We build controlled rectifiers and battery chargers, and need a stud-mount thyristor for them.
It screws into our existing heat sinks and is replaced whole, with the supply off.

1. Volume: 50,000 a year.
2. Each one carries 55 A mean in half sine waves at 50 Hz. It works on 400 V mains and must block twice the mains peak in both directions.
3. Our trigger boards give 200 mA at 5 V.
4. The sinks have M10 x 1.5 holes, tapped 20 mm deep and counterbored 10.5 mm wide by 3 mm deep. We want at least 12 mm of full thread engaged. Fitters tighten to 10 N m with a 22 mm spanner.
5. The sink's face reaches 75 °C at full current. The silicon must stay below 125 °C. Cabinets start up at -30 °C.
6. Nothing may stand more than 45 mm above the sink's face.
7. The load cable is held by an M5 bolt. The trigger wire, 1.4 mm across, is soldered on. The cable may pull with 35 N and the wire with 8 N, both along the stud's axis, away from the sink.
8. The sink is live and stands in a closed, clean, dry cabinet. On the outside, between the case and either terminal, we need 3 mm through air and 6 mm over surfaces, before wires are fitted.
9. Chargers heat and cool the part dozens of times a day for ten years. Moisture must not reach the silicon in that time.
10. The maker is a small-parts metalworking shop with its own furnaces. It can't process silicon.

# The design

**What the brief comes down to**

- Current: a half sine of 55 A mean is 55 x π/2 = 86 A RMS.
- Voltage: the mains peak is 400 x 1.414 = 566 V, and twice that is 1,131 V. The next usual class is 1,200 V.
- Heat: I buy a chip that loses 100 W at 63 A. Loss rises faster than current, so at 55 A it is under 100 x 55/63 = 87 W.
- Three things pull against each other: a stiff, tight case, a brittle chip that grows and shrinks, and an insulating gap on a body no wider than a 22 mm hexagon.

**1. The stud and body are one piece of hard copper**

The heat crosses 5.2 mm of metal between chip stack and sink, over about 220 mm² on average. In steel, at 50 W/m K, that costs 87 x 0.0052 / (50 x 0.00022) = 41 K. Copper-chromium-zirconium, at 320 W/m K, costs about 6 K.

Pure copper would carry the heat too, but not the torque. With a torque coefficient of 0.15, 10 N m gives 10 / (0.15 x 0.010) = 6.7 kN, or 115 MPa on the thread's 58 mm². Annealed copper yields at about half that. The age-hardened alloy holds it, provided that later brazing lasts only seconds.

The stud is 18 mm long. Its plain neck takes 2.3 mm, inside the sink's counterbore, and its tip chamfer 1 mm. The thread engages from 3 to 17 mm, which is 14 mm.

**2. Molybdenum stands between copper and silicon**

Copper grows about 14 ppm/K more than silicon. At the rim of a 14 mm chip, 100 K makes that 7 x 100 x 14 ppm = 0.010 mm, at every heating. Molybdenum differs by about 2 ppm/K, so the chip sees 0.0014 mm. A 14.6 x 0.8 mm plate goes below the chip and a 12 x 0.6 mm plate above, notched to leave the gate pad free.

The solder between copper and molybdenum now takes the rest: 7.3 x 100 x 12 ppm = 0.009 mm on a 0.05 mm layer, or 18 % shear. Soft solder cracks within thousands of heatings at a tenth of that, and ten years bring over 80,000. The chip's own solder, at 0.0014/0.05 = 3 %, doesn't last either, nor does the one under the gate lead's 1.2 mm foot, at 0.6 x 100 x 14 ppm / 0.05 = 1.7 %. Springs must press the stack and the gate lead together in place of the solder, braced against the body because the glass can't bear their force. That takes a taller case, and how well the stack then passes heat is to be tested.

The stack sits in a 14.8 mm well. The well flares by 15° from the chip's underside up, and silicone fills it to cover the chip's rim.

**3. The case is sealed with glass, and the glass is dished**

Moulded plastic lets moisture through over ten years, so the case is metal and glass. The cap, eyelet and gate tube are Kovar. The glass is a borosilicate sealing batch at 5.0 ppm/K, close to Kovar, so it fuses to them without cracking as it cools. The model still lists the insulator as 3.3 ppm/K glass, which doesn't match Kovar; it must name this batch.

A flat glass top fails on insulation: from the cap's edge to the gate tube it gives only 4.0 mm over the surface. Reaching 6 mm with flat glass takes a mouth 20.4 mm wide and a flange of 25 mm, which overhangs the 22 mm hexagon. Instead the glass has a dish 14 mm wide and 2.8 mm deep. The path now runs over the rim, down the wall and across the floor: 1.2 + 2.8 + 3.1 mm, less a little at the corner radius, or 7.0 mm. A collar round the gate tube brings that path to 7.2 mm.

**4. The main current climbs a folded strap**

Between chip and terminal stand about 14 mm of copper inside a Kovar cap. Over 100 K they differ by 14 x 100 x 11.5 ppm = 0.016 mm. A straight 3.2 mm copper pin would answer with 0.016/14 x 120 GPa x 8 mm² = 1.1 kN on the chip. A 7 x 1.2 mm soft copper strip, folded to an S, passes an estimated 19 N, still to be tested.

The strap has 8.4 mm² of section, the lead 8.0, and the terminal about 7.6 just above the lead's end. The crimp squeezes the lead to 6.6 mm², but there the terminal begins to share the current. That is at most 13 A/mm². It is dense, but the path is only some 45 mm long: 0.12 milliohm x (86 A)² = 0.9 W, and both ends are cooled.

**5. The cathode terminal has no seam**

A tube flattened into a lug leaves a seam that can leak. This terminal has a blind bore and a solid lug, 2.5 mm thick to bear the cable's pull. Its mouth is brazed over the eyelet's end, 1 mm clear of the glass, so the copper doesn't shrink against the seal. The stem is crimped on the lead over 4.8 mm, which closes the copper section from 17.3 to 14.3 mm².

**6. The gate tube is also the gas port**

The gate lead is 0.6 mm wire in a 0.8 mm bore. The gap lets air out and nitrogen in, and solder then closes the tip. This saves a separate filling tube. The lead steps 1.9 mm sideways from the chip's edge to the tube, and that bend also takes up growth.

**7. A steel ring lets the cap be welded**

Copper carries weld current and heat away too well to be resistance-welded to the thin flange. A mild steel ring is silver-brazed to the body first (the model still has solder there and must be changed). It carries a 0.2 mm rib, so that one pulse welds the flange all round.

**Making the pieces at 50,000 a year**

- Body: cold-formed, trimmed to the hexagon, thread-rolled, then faced on the seat. The neck is at the rolling diameter, 8.95 mm.
- Ring, strap and gate tag: press tools. The strap's inside fold radius is 1 mm on 1.2 mm strip.
- Cap: drawn in stages from 0.5 mm sheet. The shoulder radius is three walls.
- Glass: pressed and annealed; the dish has 3° of draft.
- Terminal and cathode lead: cold-formed from wire.
- Gate lead: headed, bent and silver-plated.
- Eyelet, gate tube and the PTFE gate sleeve: cut from stock tube.
- Molybdenum plates: blanked and plated for soldering.
- Bought: the chip, metallised and tested, 1,200 V and 63 A, with its gate at the side.

**Assembly**

1. Braze the ring to the body at 670 °C by induction, in seconds, and plate.
2. Fuse glass, eyelet and gate tube into the cap at 1,000 °C. Braze on the terminal and tag at 730 °C. The glass is soft at that heat, so a graphite jig holds the tubes upright. Cool slowly, plate and leak-test.
3. Braze the cathode lead to the strap. Stack plates, chip, strap and gate lead in a jig and solder them in one pass.
4. Thread on the gate sleeve, pour the silicone and cure it.
5. Lower the cap. The body's rim centres it, and a funnel in the glass guides the gate lead. Weld the flange.
6. Crimp the terminal, bake, fill with nitrogen and solder the gate tube's tip.
7. Leak-test and test electrically.

**Check against the brief**

| Need | Verdict |
|---|---|
| 50,000 a year | met in the choice of processes; cycle times to be tested |
| 55 A mean | conductors met: at no more than 13 A/mm², 0.9 W warms their middle by 0.9 x 0.045 / (8 x 390 x 0.0000075) = 2 K; chip bought for 63 A, to be tested |
| Twice the mains peak | 1,200 V chip against 1,131 V; to be tested on every part |
| Trigger 200 mA, 5 V | a condition on the bought chip; to be tested |
| 12 mm of thread | met, 14 mm |
| 10 N m, 22 mm spanner | hexagon met, 22 mm; 115 MPa suits the hardened alloy, but its strength after brazing is to be tested |
| Silicon below 125 °C | estimated 0.3 K/W inside, with solder, and 0.2 in a greased joint: 75 + 87 x 0.5 = 119 °C. Pressed contacts may add 6/87 = 0.07 K/W at most, less what the silicon's swing within each mains cycle takes, still to be worked out; to be tested |
| Start at -30 °C | materials chosen for -40 °C; to be tested |
| 45 mm height | met as drawn, 39.1 mm; the springs may add up to 5.9 mm |
| M5 bolt, 1.4 mm wire | met, holes 5.3 and 1.6 mm |
| Cable pull 35 N | not shown beside the lug's hole; a central pull gives 8 MPa beside the lug's hole and 1 MPa in shear at the glass. A 5 mm cable on the lug's face pulls 3.75 mm off the lug's middle, which adds 35 x 3.75 mm over 4.9 mm³, or 27 MPa, at its crease. A lug 1.5 mm thick would see 60 MPa there, which bends soft copper. Beside the hole the same moment over 1.2 mm³ would be 109 MPa, unless the bolted-on cable lug shares it: work this out before release, or widen the lug. The pull is still to be tested, also on the glass, which takes the terminal's bending |
| Wire pull 8 N | met in the metal, about 72 MPa in the gate tube and 66 MPa in the tag, against some 270 MPa at which soft Kovar yields; the glass, which takes the tube's bending, is to be tested |
| 3 mm through air | met as drawn, 3.2 mm at the tag's eye, 4.0 mm at the stems; the brazing jig may let the tag sit at most 0.15 mm low |
| 6 mm over surfaces | met, 7.0 mm |
| Ten years of cycling, dry inside | cycling missed at the solder in the chip stack; dryness to be tested |

**Weak spots still open, and limits of use**

- Brazing leaves the lug soft. About 12 N sideways at its end bends it beside the hole: 12 x 4.4 mm over 1.2 mm³ is 44 MPa. The fitter must hold the lug while bolting. Can yours? If not, the lug must be wider.
- The tag also bends if the wire is pulled across its flat. Can you tie the wire down nearby? If not, the tag must be thicker.
- The insulating distances suit only a clean, dry cabinet. An open switchboard needs a larger case. Inside the case they are shorter, about 2.3 mm through gas and 4.8 mm over the glass, and rely on the dry nitrogen.

The pieces and assembly above and the model that follows still have the soldered stack. The springs' force, their bracing on the body, their insulation from it and the taller case have to be worked out before you release the thyristor for production.

design.py (build123d, millimetres) builds the pieces and their assembly, and ends with product, the parts list, where each made piece names the folder of its shop programs. Its other words: bodies: what moves as one, the first standing still; joins: how the copies of a body hold; flexible: thin and springy; order: each copy with the way it comes from, and how far; stands: false if it is held, hung or bolted down; mounted: what a wall, door or bench holds; set: formed after fitting; part_of: the larger machine; in_place: wound, tied or threaded where it sits; yearly: how many are made in a year; spec: the ratings, loads, sizes and flows of such a product; tools: tool points with their payload; fills: oil, gas, sand, potting or vacuum in a vessel, not drawn.

FILE: design.py
"""Stud-mount phase control thyristor, 63 A, 1200 V, in a glass-to-metal case."""
from math import cos, radians, sin, tan

from build123d import *


# Base, the anode. Levels (..._Z) count from its seat.
STUD_D, PITCH, STUD_L = 10, 1.5, 18  # ISO 261 M10 x 1.5
NECK_D = 8.95  # the rolling blank: with its nickel, the pitch diameter stays within ISO 965 6g
NECK_L, NECK_R = 2.3, 0.4  # a tapped sink is counterbored for the plain neck
TIP_D = 8
HEX_AF, HEX_H = 22, 4.7  # ISO 272, spanner 22
CORNER_D, SEAT_D, TOP_CHAMFER = 24.6, 21.2, 0.2
RIM_D, RIM_Z, RIM_CHAMFER = 17.2, 7.7, 0.3  # centres ring and cap
WELL_D, WELL_Z, WELL_FLARE = 14.8, 5.2, 15  # takes the chip stack

# Case
RING_D, RING_BORE, RING_T = 21, RIM_D + 0.1, 0.5
RIB_FOOT, RIB_CREST, RIB_H = 0.6, 0.2, 0.2  # weld projection, as it is before welding
CAP_D, CAP_T, CAP_TOP_Z, SHOULDER_R = 18.4, 0.5, 21.6, 1.5
FLANGE_D, FLANGE_R = RING_D, 0.3
OPENING_D = 16.4  # 4 through the air from both stems
GLASS_Z, DISH_Z = 16.1, 18.8
DISH_D, DISH_DRAFT, DISH_R = 14, 3, 0.4  # its wall buries the cap's edge and makes the creepage path 7
COLLAR_D, COLLAR_TOP_D, COLLAR_H = 3.2, 2.4, 1  # does the same for the gate
FUNNEL = 0.8  # guides the gate lead into its tube
EYELET_D, EYELET_WALL, EYELET_Z, EYELET_TOP_Z = 4, 0.3, 15.9, 21
BRAZE_PLAY = 0.1  # on the diameter

# Cathode terminal: one piece with a blind bore, so no seam leads from the case to the lug
CATHODE_X, CATHODE_Y = -1, 1.4
SOCKET_Z = 19.8  # its mouth is brazed over the eyelet's end, clear of the glass
BARREL_D, BARREL_BORE, BARREL_TOP_Z = 4.9, 3.5, 21.6  # the stem where it isn't crimped
STEM_W, STEM_T = 4.3, 4.2  # crimped: 17 % less section than barrel and lead had
STEM_Z, RAMP_Z, CREASE_Z, LUG_TOP_Z = 22.3, 27.1, 29.3, 39.1
GRIP_D = 2.9  # the lead as crimped
BORE_TOP_Z, BORE_POINT = 27.4, 0.7  # stays clear of the lead while the cap is welded down
STRETCH = 0.8  # the crimp lengthens barrel and lead by this
LUG_W, LUG_T = 7.5, 2.5  # the cable pulls beside the lug's middle and would bend a thinner one
LUG_HOLE, LUG_HOLE_Z = 5.3, 34.7  # ISO 273 fine, for an M5 bolt
# Sections: level, width, thickness
STEM = [(BARREL_TOP_Z, STEM_W, STEM_T), (RAMP_Z, STEM_W, STEM_T)]
RAMP = [STEM[-1], (28.2, 4.9, 3.4), (CREASE_Z, 5.7, LUG_T)]
LUG = [RAMP[-1], (31.5, 6.9, LUG_T), (LUG_HOLE_Z, LUG_W, LUG_T), (LUG_TOP_Z, 7, LUG_T)]

# Gate terminal
GATE_Y, GATE_TUBE_D, GATE_TUBE_WALL, GATE_TOP_Z, GATE_TIP_R = -3.4, 1.6, 0.4, 27.4, 0.3
GATE_MOUTH = 1.4  # countersink
TAG_T, TAG_H, TAG_Z, TAG_ANGLE = 0.3, 2.7, 25.6, -70
TAG_BORE, TAG_CURL, TAG_TAIL = GATE_TUBE_D + BRAZE_PLAY, 240, 0.4
EYE_D, EYE_HOLE, EYE_OUT, EYE_UP = 3, 1.6, 3, 0.3

# Chip stack and leads
ANODE_PLATE_D, ANODE_PLATE_T = 14.6, 0.8
CHIP_D, CHIP_T, CHIP_BEVEL, GATE_PAD_Y = 14, 0.4, 0.3, -5.3
CATHODE_PLATE_D, CATHODE_PLATE_T, NOTCH_W, NOTCH_R = 12, 0.6, 2.4, 0.4
STRAP_W, STRAP_T, STRAP_R = 7, 1.2, 1  # folded to an S, which takes up thermal growth
FOLD_X, STRAP_END_X, STRAP_Y, STRAP_CORNER_R = 2.2, 3.8, 0.3, 1
RELIEF_X, RELIEF = 1.8, 1.5  # the top arm is cut back where the gate lead passes
LEAD_D, LEAD_POINT, LEAD_COLLAR, SPIGOT_D = 3.2, 0.4, (4.8, 0.7), 1.7
JOG_ANGLE = 45  # the gate lead's S-bend
WIRE_D, WIRE_FOOT, WIRE_RISE, WIRE_R = 0.6, (1.2, 0.3), 7, 1.5
SLEEVE_D, SLEEVE_WALL, SLEEVE_L = 1.3, 0.3, 6.5  # set in the silicone, it covers the lead past the base's rim
COAT_TOP_Z = 7.5

FLANGE_Z = HEX_H + RING_T + RIB_H
CAP_H = CAP_TOP_Z - FLANGE_Z
RIB_D = (CAP_D + 2 * FLANGE_R + FLANGE_D) / 2  # under the middle of the flange's flat
GATE_TUBE_Z = GLASS_Z + FUNNEL
SOCKET_D = EYELET_D + BRAZE_PLAY
CHIP_Z = WELL_Z + ANODE_PLATE_T
CHIP_TOP_Z = CHIP_Z + CHIP_T
STRAP_Z = CHIP_TOP_Z + CATHODE_PLATE_T
STRAP_RISE = STRAP_T + 2 * STRAP_R
STRAP_HOLE = SPIGOT_D + BRAZE_PLAY
LEAD_Z = STRAP_Z + 2 * STRAP_RISE + STRAP_T
SLEEVE_Z = CHIP_TOP_Z + WIRE_FOOT[1]
ON_FLOOR = (Align.CENTER, Align.CENTER, Align.MIN)


def head_outline(seat_z=0):
    """Half section of the base's head, from the seat's edge to the middle of the well."""
    corner, rim, well = CORNER_D / 2, RIM_D / 2, WELL_D / 2
    return [(SEAT_D / 2 + seat_z, seat_z), (corner, corner - SEAT_D / 2), (corner, HEX_H - TOP_CHAMFER),
            (HEX_AF / 2, HEX_H), (rim, HEX_H), (rim, RIM_Z - RIM_CHAMFER), (rim - RIM_CHAMFER, RIM_Z),
            (well + (RIM_Z - CHIP_Z) * tan(radians(WELL_FLARE)), RIM_Z), (well, CHIP_Z), (well, WELL_Z), (0, WELL_Z)]


def make_base():
    stud, neck, tip = STUD_D / 2, NECK_D / 2, TIP_D / 2
    with BuildPart() as base:
        with BuildSketch(Plane.XZ) as section:
            Polygon((0, -STUD_L), (tip, -STUD_L), (stud, stud - tip - STUD_L), (stud, -NECK_L),
                    (neck, -NECK_L), (neck, 0), *head_outline(), align=None)
            fillet(section.vertices().sort_by_distance((neck, 0))[0], NECK_R)
        revolve(axis=Axis.Z)
        with BuildSketch():
            RegularPolygon(HEX_AF / 2, 6, major_radius=False)
        extrude(amount=STUD_L, both=True, mode=Mode.INTERSECT)
    return base.part


def make_weld_ring():
    with BuildPart() as ring:
        Cylinder(RING_D / 2, RING_T, align=ON_FLOOR)
        Hole(RING_BORE / 2)
        with BuildSketch(Plane.XZ), Locations((RIB_D / 2, RING_T)):
            Polygon((-RIB_FOOT / 2, 0), (RIB_FOOT / 2, 0), (RIB_CREST / 2, RIB_H), (-RIB_CREST / 2, RIB_H), align=None)
        revolve(axis=Axis.Z)
    return ring.part


def cap_form(inset, flange_d=FLANGE_D):
    """The solid under the cap's outer skin (inset 0) or inner skin (inset CAP_T)."""
    r, top, foot = CAP_D / 2 - inset, CAP_H - inset, CAP_T - inset
    with BuildPart() as form:
        with BuildSketch(Plane.XZ) as section:
            Polygon((0, -CAP_H), (flange_d / 2, -CAP_H), (flange_d / 2, foot), (r, foot), (r, top), (0, top), align=None)
            fillet(section.vertices().sort_by_distance((r, top))[0], SHOULDER_R - inset)
            fillet(section.vertices().sort_by_distance((r, foot))[0], FLANGE_R + inset)
        revolve(axis=Axis.Z)
    return form.part


def make_cap():
    with BuildPart() as cap:
        add(cap_form(0))
        add(cap_form(CAP_T), mode=Mode.SUBTRACT)
        Hole(OPENING_D / 2)
    return cap.part


def make_insulator(play=0, bore_play=0):
    """The glass as fused; its preform has play on each diameter that meets metal, and most in the cap's bore."""
    with BuildPart() as glass:
        with Locations((0, 0, FLANGE_Z - GLASS_Z)):
            add(cap_form(0))
            Cylinder((OPENING_D - play) / 2, CAP_TOP_Z, align=ON_FLOOR, mode=Mode.INTERSECT)
            add(cap_form(CAP_T + bore_play / 2))
        split(bisect_by=Plane.XY)
        with BuildSketch(Plane.XY.offset(CAP_TOP_Z - GLASS_Z)):
            Circle(DISH_D / 2)
        extrude(amount=DISH_Z - CAP_TOP_Z, taper=DISH_DRAFT, mode=Mode.SUBTRACT)
        fillet(glass.edges(Select.LAST).sort_by(Axis.Z)[0], DISH_R)
        with Locations((0, GATE_Y, DISH_Z - GLASS_Z)):
            Cone(COLLAR_D / 2, COLLAR_TOP_D / 2, COLLAR_H, align=ON_FLOOR)
        with Locations((0, GATE_Y)):
            Hole((GATE_TUBE_D + play) / 2)
            Cone(GATE_TUBE_D / 2 + FUNNEL, GATE_TUBE_D / 2, FUNNEL, align=ON_FLOOR, mode=Mode.SUBTRACT)
        with Locations((CATHODE_X, CATHODE_Y)):
            Hole((EYELET_D + play) / 2)
    return glass.part


def tube(d, wall, length, mouth=0):
    with BuildPart() as piece:
        Cylinder(d / 2, length, align=ON_FLOOR)
        Hole(d / 2 - wall)
        if mouth:
            Cone(mouth / 2, 0, mouth / 2, align=ON_FLOOR, mode=Mode.SUBTRACT)
    return piece.part


def turned(outline):
    """A solid of revolution from its half section, given as (radius, level)."""
    with BuildPart() as solid:
        with BuildSketch(Plane.XZ):
            Polygon(*outline, align=None)
        revolve(axis=Axis.Z)
    return solid.part


def make_eyelet():
    return tube(EYELET_D, EYELET_WALL, EYELET_TOP_Z - EYELET_Z)


def make_gate_sleeve():
    return tube(SLEEVE_D, SLEEVE_WALL, SLEEVE_L)


def pressed(rows):
    """A solid through round-ended sections, each given as (level, width, thickness)."""
    with BuildPart() as solid:
        for z, width, thickness in rows:
            with BuildSketch(Plane.XY.offset(z)):
                SlotOverall(width, thickness)
        loft()
    return solid.part


def socket_outline():
    """Half section of the terminal's mouth, from the bore round to the outside."""
    bore, socket, barrel = BARREL_BORE / 2, SOCKET_D / 2, BARREL_D / 2
    return [(bore, EYELET_TOP_Z), (socket, EYELET_TOP_Z), (socket, SOCKET_Z), (barrel, SOCKET_Z)]


def make_cathode_terminal():
    """A socket, a stem crimped on the lead, and a solid lug. Its origin lies level with the seat."""
    bore, grip = BARREL_BORE / 2, GRIP_D / 2
    with BuildPart() as terminal:
        for rows in (STEM, RAMP, LUG):
            add(pressed(rows))
        add(turned([*socket_outline(), (BARREL_D / 2, BARREL_TOP_Z), (SOCKET_D / 2, STEM_Z), (grip, STEM_Z)]))
        add(turned([(0, EYELET_TOP_Z), (bore, EYELET_TOP_Z), (bore, BARREL_TOP_Z), (grip, STEM_Z),
                    (grip, BORE_TOP_Z), (0, BORE_TOP_Z + BORE_POINT)]), mode=Mode.SUBTRACT)
        with Locations(Plane.XZ * Pos(0, LUG_HOLE_Z)):
            Hole(LUG_HOLE / 2)
    return terminal.part


def make_gate_tube():
    with BuildPart() as gate:
        add(tube(GATE_TUBE_D, GATE_TUBE_WALL, GATE_TOP_Z - GATE_TUBE_Z, GATE_MOUTH))
        fillet(gate.faces().sort_by(Axis.Z)[-1].outer_wire().edges(), GATE_TIP_R)
    return gate.part


def tag_flag():
    """The tag's flat part, from the start of its curl to the eye."""
    with BuildSketch() as flag:
        Polygon((0, -TAG_H / 2), (EYE_OUT, EYE_UP - EYE_D / 2), (EYE_OUT, TAG_H / 2), (0, TAG_H / 2), align=None)
        with Locations((EYE_OUT, EYE_UP)):
            Circle(EYE_D / 2)
        fillet(flag.vertices().sort_by_distance((EYE_OUT - EYE_D / 2, TAG_H / 2))[0], 2 * TAG_T)
        with Locations((EYE_OUT, EYE_UP)):
            Circle(EYE_HOLE / 2, mode=Mode.SUBTRACT)
    return flag.sketch


def make_gate_tag():
    r = TAG_BORE / 2
    with BuildPart() as tag:
        with BuildSketch(Plane.YZ), Locations((-r - TAG_T / 2, 0)):
            Rectangle(TAG_T, TAG_H)
        revolve(axis=-Axis.Z, revolution_arc=TAG_CURL)
        extrude(tag.faces().sort_by(Axis.X)[-1], amount=TAG_TAIL)
        with BuildSketch(Plane.XZ.offset(r)):
            add(tag_flag())
        extrude(amount=TAG_T)
    return tag.part


def make_anode_plate():
    with BuildPart() as plate:
        Cylinder(ANODE_PLATE_D / 2, ANODE_PLATE_T, align=ON_FLOOR)
    return plate.part


def make_chip():
    with BuildPart() as chip:
        Cylinder(CHIP_D / 2, CHIP_T, align=ON_FLOOR)
        chamfer(chip.edges().sort_by(Axis.Z)[-1], CHIP_BEVEL)
    return chip.part


def make_cathode_plate():
    with BuildPart() as plate:
        with BuildSketch() as outline:
            Circle(CATHODE_PLATE_D / 2)
            SlotCenterPoint((0, -CHIP_D / 2), (0, GATE_PAD_Y), NOTCH_W, mode=Mode.SUBTRACT)
            fillet(outline.vertices().group_by(Axis.Y)[0], NOTCH_R)
        extrude(amount=CATHODE_PLATE_T)
    return plate.part


def make_cathode_strap():
    """Its foot lies on the cathode plate, and its top arm carries the lead."""
    foot, middle, top = (STRAP_T / 2 + k * STRAP_RISE for k in range(3))
    edge = STRAP_Y - STRAP_W / 2
    with BuildPart() as strap:
        with BuildLine(Plane.XZ):
            Line((STRAP_END_X, foot), (-FOLD_X, foot))
            JernArc((-FOLD_X, foot), (-1, 0), STRAP_RISE / 2, -180)
            Line((-FOLD_X, middle), (FOLD_X, middle))
            JernArc((FOLD_X, middle), (1, 0), STRAP_RISE / 2, 180)
            Line((FOLD_X, top), (-STRAP_END_X, top))
        with BuildSketch(Plane.YZ.offset(STRAP_END_X)), Locations((STRAP_Y, foot)):
            Rectangle(STRAP_W, STRAP_T)
        sweep()
        with BuildSketch(Plane.XY.offset(top)):
            Polygon((RELIEF_X, edge), (RELIEF_X - RELIEF, edge + RELIEF), (-STRAP_END_X, edge + RELIEF),
                    (-STRAP_END_X, edge), align=None)
        extrude(amount=STRAP_T / 2, both=True, mode=Mode.SUBTRACT)
        uprights = strap.edges().filter_by(Axis.Z).group_by(Axis.X)
        fillet(uprights[0] + uprights[-1], STRAP_CORNER_R)
        with Locations((CATHODE_X, CATHODE_Y, top)):
            Cylinder(STRAP_HOLE / 2, STRAP_T, mode=Mode.SUBTRACT)
    return strap.part


def lead_foot():
    """Half section of the cathode lead's spigot and collar."""
    spigot, collar, collar_z = SPIGOT_D / 2, LEAD_COLLAR[0] / 2, LEAD_Z + LEAD_COLLAR[1]
    return [(0, LEAD_Z - STRAP_T), (spigot, LEAD_Z - STRAP_T), (spigot, LEAD_Z), (collar, LEAD_Z),
            (collar, collar_z), (LEAD_D / 2, collar_z)]


def make_cathode_lead():
    """A pointed pin, as the crimp leaves it. Its origin lies level with the seat."""
    grip = GRIP_D / 2
    return turned([*lead_foot(), (LEAD_D / 2, BARREL_TOP_Z), (grip, STEM_Z), (grip, RAMP_Z - LEAD_POINT),
                   (grip - LEAD_POINT, RAMP_Z), (0, RAMP_Z)])


def jog():
    """The gate lead's S-bend: the straight between its arcs, and its height."""
    a = radians(JOG_ANGLE)
    slant = (GATE_Y - GATE_PAD_Y - 2 * WIRE_R * (1 - cos(a))) / sin(a)
    return slant, 2 * WIRE_R * sin(a) + slant * cos(a)


def make_gate_lead():
    """A wire that stands on a headed foot and steps toward +y."""
    slant, jog_h = jog()
    offset = GATE_Y - GATE_PAD_Y
    with BuildPart() as piece:
        with BuildLine(Plane.YZ):
            Line((0, 0), (0, WIRE_RISE))
            out = JernArc((0, WIRE_RISE), (0, 1), WIRE_R, -JOG_ANGLE)
            across = PolarLine(out @ 1, slant, 90 - JOG_ANGLE)
            back = TangentArc(across @ 1, (offset, WIRE_RISE + jog_h), tangent=across % 1)
            Line(back @ 1, (offset, GATE_TOP_Z - CHIP_TOP_Z))
        with BuildSketch():
            Circle(WIRE_D / 2)
        sweep()
        Cylinder(WIRE_FOOT[0] / 2, WIRE_FOOT[1], align=ON_FLOOR)
    return piece.part


def make_edge_coat():
    """Fills the well, over the chip's rim, the gate pad and the edge of the cathode plate."""
    with BuildPart() as coat:
        with BuildSketch():
            Circle(WELL_D / 2)
        extrude(amount=COAT_TOP_Z - CHIP_Z, taper=-WELL_FLARE)
        add(make_chip(), mode=Mode.SUBTRACT)
        with Locations((0, 0, CHIP_T)):
            add(make_cathode_plate(), mode=Mode.SUBTRACT)
        with Locations((0, 0, STRAP_Z - CHIP_Z)):
            add(make_cathode_strap(), mode=Mode.SUBTRACT)
        with Locations((0, GATE_PAD_Y, CHIP_T)):
            add(make_gate_lead(), mode=Mode.SUBTRACT)
        with Locations((0, GATE_PAD_Y, SLEEVE_Z - CHIP_Z)):
            Cylinder(SLEEVE_D / 2, SLEEVE_L, align=ON_FLOOR, mode=Mode.SUBTRACT)
    return coat.part


def at(z, y=0, x=0, turn=0):
    """A place z above the seat; the stud's tip stands on the floor."""
    return Location((x, y, STUD_L + z), (0, 0, turn))


if __name__ == "__main__":
    assembly = Compound(children=[
        at(0) * make_base(),  # Base-1
        at(HEX_H) * make_weld_ring(),  # Weld ring-1
        at(WELL_Z) * make_anode_plate(),  # Anode plate-1
        at(CHIP_Z) * make_chip(),  # Chip-1
        at(CHIP_TOP_Z) * make_cathode_plate(),  # Cathode plate-1
        at(STRAP_Z) * make_cathode_strap(),  # Cathode strap-1
        at(0, CATHODE_Y, CATHODE_X) * make_cathode_lead(),  # Cathode lead-1
        at(CHIP_TOP_Z, GATE_PAD_Y) * make_gate_lead(),  # Gate lead-1
        at(CHIP_Z) * make_edge_coat(),  # Edge coat-1
        at(SLEEVE_Z, GATE_PAD_Y) * make_gate_sleeve(),  # Gate sleeve-1
        at(FLANGE_Z) * make_cap(),  # Cap-1
        at(GLASS_Z) * make_insulator(),  # Insulator-1
        at(EYELET_Z, CATHODE_Y, CATHODE_X) * make_eyelet(),  # Eyelet-1
        at(0, CATHODE_Y, CATHODE_X) * make_cathode_terminal(),  # Cathode terminal-1
        at(GATE_TUBE_Z, GATE_Y) * make_gate_tube(),  # Gate tube-1
        at(TAG_Z, GATE_Y, turn=TAG_ANGLE) * make_gate_tag(),  # Gate tag-1
    ])

KOVAR, UP, DOWN = "nickel alloy Kovar", [0, 0, 1], [0, 0, -1]
GLASS_BATCH, GLASS = "sealing glass 8250, 5.0 ppm/K", "borosilicate glass 3.3"
product = {
    "name": "Stud-mount thyristor 63 A",
    "yearly": 50000,
    "pieces": {
        "Base": {"folder": "base", "material": "copper CuCr1Zr", "finish": "nickel",
                 "threads": [{"male": True, "d": STUD_D, "pitch": PITCH, "from": [0, 0, -STUD_L], "to": [0, 0, -NECK_L]}]},
        "Weld ring": {"folder": "weld_ring", "material": "steel DC01", "finish": "nickel"},
        "Anode plate": {"folder": "anode_plate", "material": "molybdenum", "finish": "nickel"},
        "Chip": {"bought": "thyristor chip 14 x 0.4, side gate, solderable, 1200 V 63 A, loss 100 W",
                 "material": "crystal silicon", "finish": "dark grey", "grams": 0.14},
        "Cathode plate": {"folder": "cathode_plate", "material": "molybdenum", "finish": "nickel"},
        "Cathode strap": {"folder": "cathode_strap", "material": "copper OFHC", "finish": "copper"},
        "Cathode lead": {"folder": "cathode_lead", "material": "copper OFHC", "finish": "copper", "set": True},
        "Gate lead": {"folder": "gate_lead", "material": "copper OFHC", "finish": "silver"},
        "Edge coat": {"folder": "edge_coat", "material": "silicone", "finish": "green rubber"},
        "Gate sleeve": {"folder": "gate_sleeve", "material": "PTFE", "finish": "white plastic", "flexible": True},
        "Cap": {"folder": "cap", "material": KOVAR, "finish": "nickel"},
        "Insulator": {"folder": "insulator", "material": GLASS, "finish": "dark green glass"},
        "Eyelet": {"folder": "eyelet", "material": KOVAR, "finish": "nickel"},
        "Cathode terminal": {"folder": "cathode_terminal", "material": "copper OFHC", "finish": "nickel", "set": True},
        "Gate tube": {"folder": "gate_tube", "material": KOVAR, "finish": "nickel"},
        "Gate tag": {"folder": "gate_tag", "material": KOVAR, "finish": "nickel"},
    },
    "bodies": {"case": []},
    "joins": [
        ["Weld ring-1", "Base-1", "solder"],
        ["Cathode lead-1", "Cathode strap-1", "braze"],
        # Preforms 0.05 thick, melted in one pass in a jig that centres and clocks each piece; they aren't drawn
        ["Anode plate-1", "Base-1", "solder"],
        ["Chip-1", "Anode plate-1", "solder"],
        ["Cathode plate-1", "Chip-1", "solder"],
        ["Cathode strap-1", "Cathode plate-1", "solder"],
        ["Gate lead-1", "Chip-1", "solder"],
        ["Edge coat-1", "Chip-1", "glue"],
        ["Insulator-1", "Cap-1", "weld"],
        ["Insulator-1", "Eyelet-1", "weld"],
        ["Insulator-1", "Gate tube-1", "weld"],
        # The sealed header is pickled, then brazed at 730 C (ISO 17672 Ag 160) and cooled slowly for the glass.
        # The glass is soft at that heat: a graphite jig holds eyelet and gate tube upright, at their levels over the flange
        ["Cathode terminal-1", "Eyelet-1", "braze"],
        ["Gate tag-1", "Gate tube-1", "braze"],
        ["Cap-1", "Weld ring-1", "weld"],  # one projection-weld pulse all round, through the nickel
        ["Cathode terminal-1", "Cathode lead-1", "crimp"],  # the jaws close along x, past the gate terminal
        ["Gate tube-1", "Gate lead-1", "solder"],  # hard solder, pulse-heated at the tip after the gas fill
    ],
    "order": [
        {"put": ["Base-1"]},
        {"put": ["Weld ring-1"], "from": UP, "travel": 10},
        {"put": ["Anode plate-1"], "from": UP, "travel": 10},
        {"put": ["Chip-1"], "from": UP, "travel": 10},
        {"put": ["Cathode plate-1"], "from": UP, "travel": 10},
        {"group": "cathode", "steps": [{"put": ["Cathode strap-1"]}, {"put": ["Cathode lead-1"], "from": UP, "travel": 10}]},
        {"put": ["@cathode"], "from": UP, "travel": 10},
        {"put": ["Gate lead-1"], "from": UP, "travel": 25},
        {"put": ["Gate sleeve-1"], "in_place": "threaded"},  # thin tubing, pushed down over the lead's S-bend
        {"put": ["Edge coat-1"], "in_place": "poured"},
        {"group": "header", "steps": [
            {"put": ["Cap-1"]},
            {"put": ["Insulator-1"], "from": DOWN, "travel": 20},
            {"put": ["Eyelet-1", "Gate tube-1"], "from": UP, "travel": 10},
            {"put": ["Cathode terminal-1", "Gate tag-1"], "from": UP, "travel": 10},
        ]},
        {"put": ["@header"], "from": UP, "travel": 25},
    ],
    "fills": [{"in": "Cap-1", "of": "nitrogen gas", "litres": 0.0018}],
    "stands": False,
    "mounted": ["Base-1"],
    "part_of": "controlled rectifier",
    "spec": {
        # Repetitive peak volts, mean amperes, a 10 ms surge, and the greatest mass allowed
        "volts": 1200, "amps": 63, "hz": 50, "ka": 1.3, "watts_lost": 100, "cooling": "heat sink",
        "celsius": [-40, 125], "grams": 48, "size": [CORNER_D, HEX_AF, STUD_L + LUG_TOP_Z],
        "mates": [["Base-1", "stud M10", [0, 0, STUD_L], DOWN],
                  ["Cathode terminal-1", "lug M5", [CATHODE_X, CATHODE_Y + LUG_T / 2, STUD_L + LUG_HOLE_Z], [0, 1, 0]]],
        "swap": {"pull": UP, "grip": "Base-1", "release": "unscrew", "live": False, "tools": True},
        "loads": [{"on": "Cathode terminal-1", "newtons": 39.2, "way": UP}, {"on": "Gate tag-1", "newtons": 9.8, "way": UP}],
    },
}
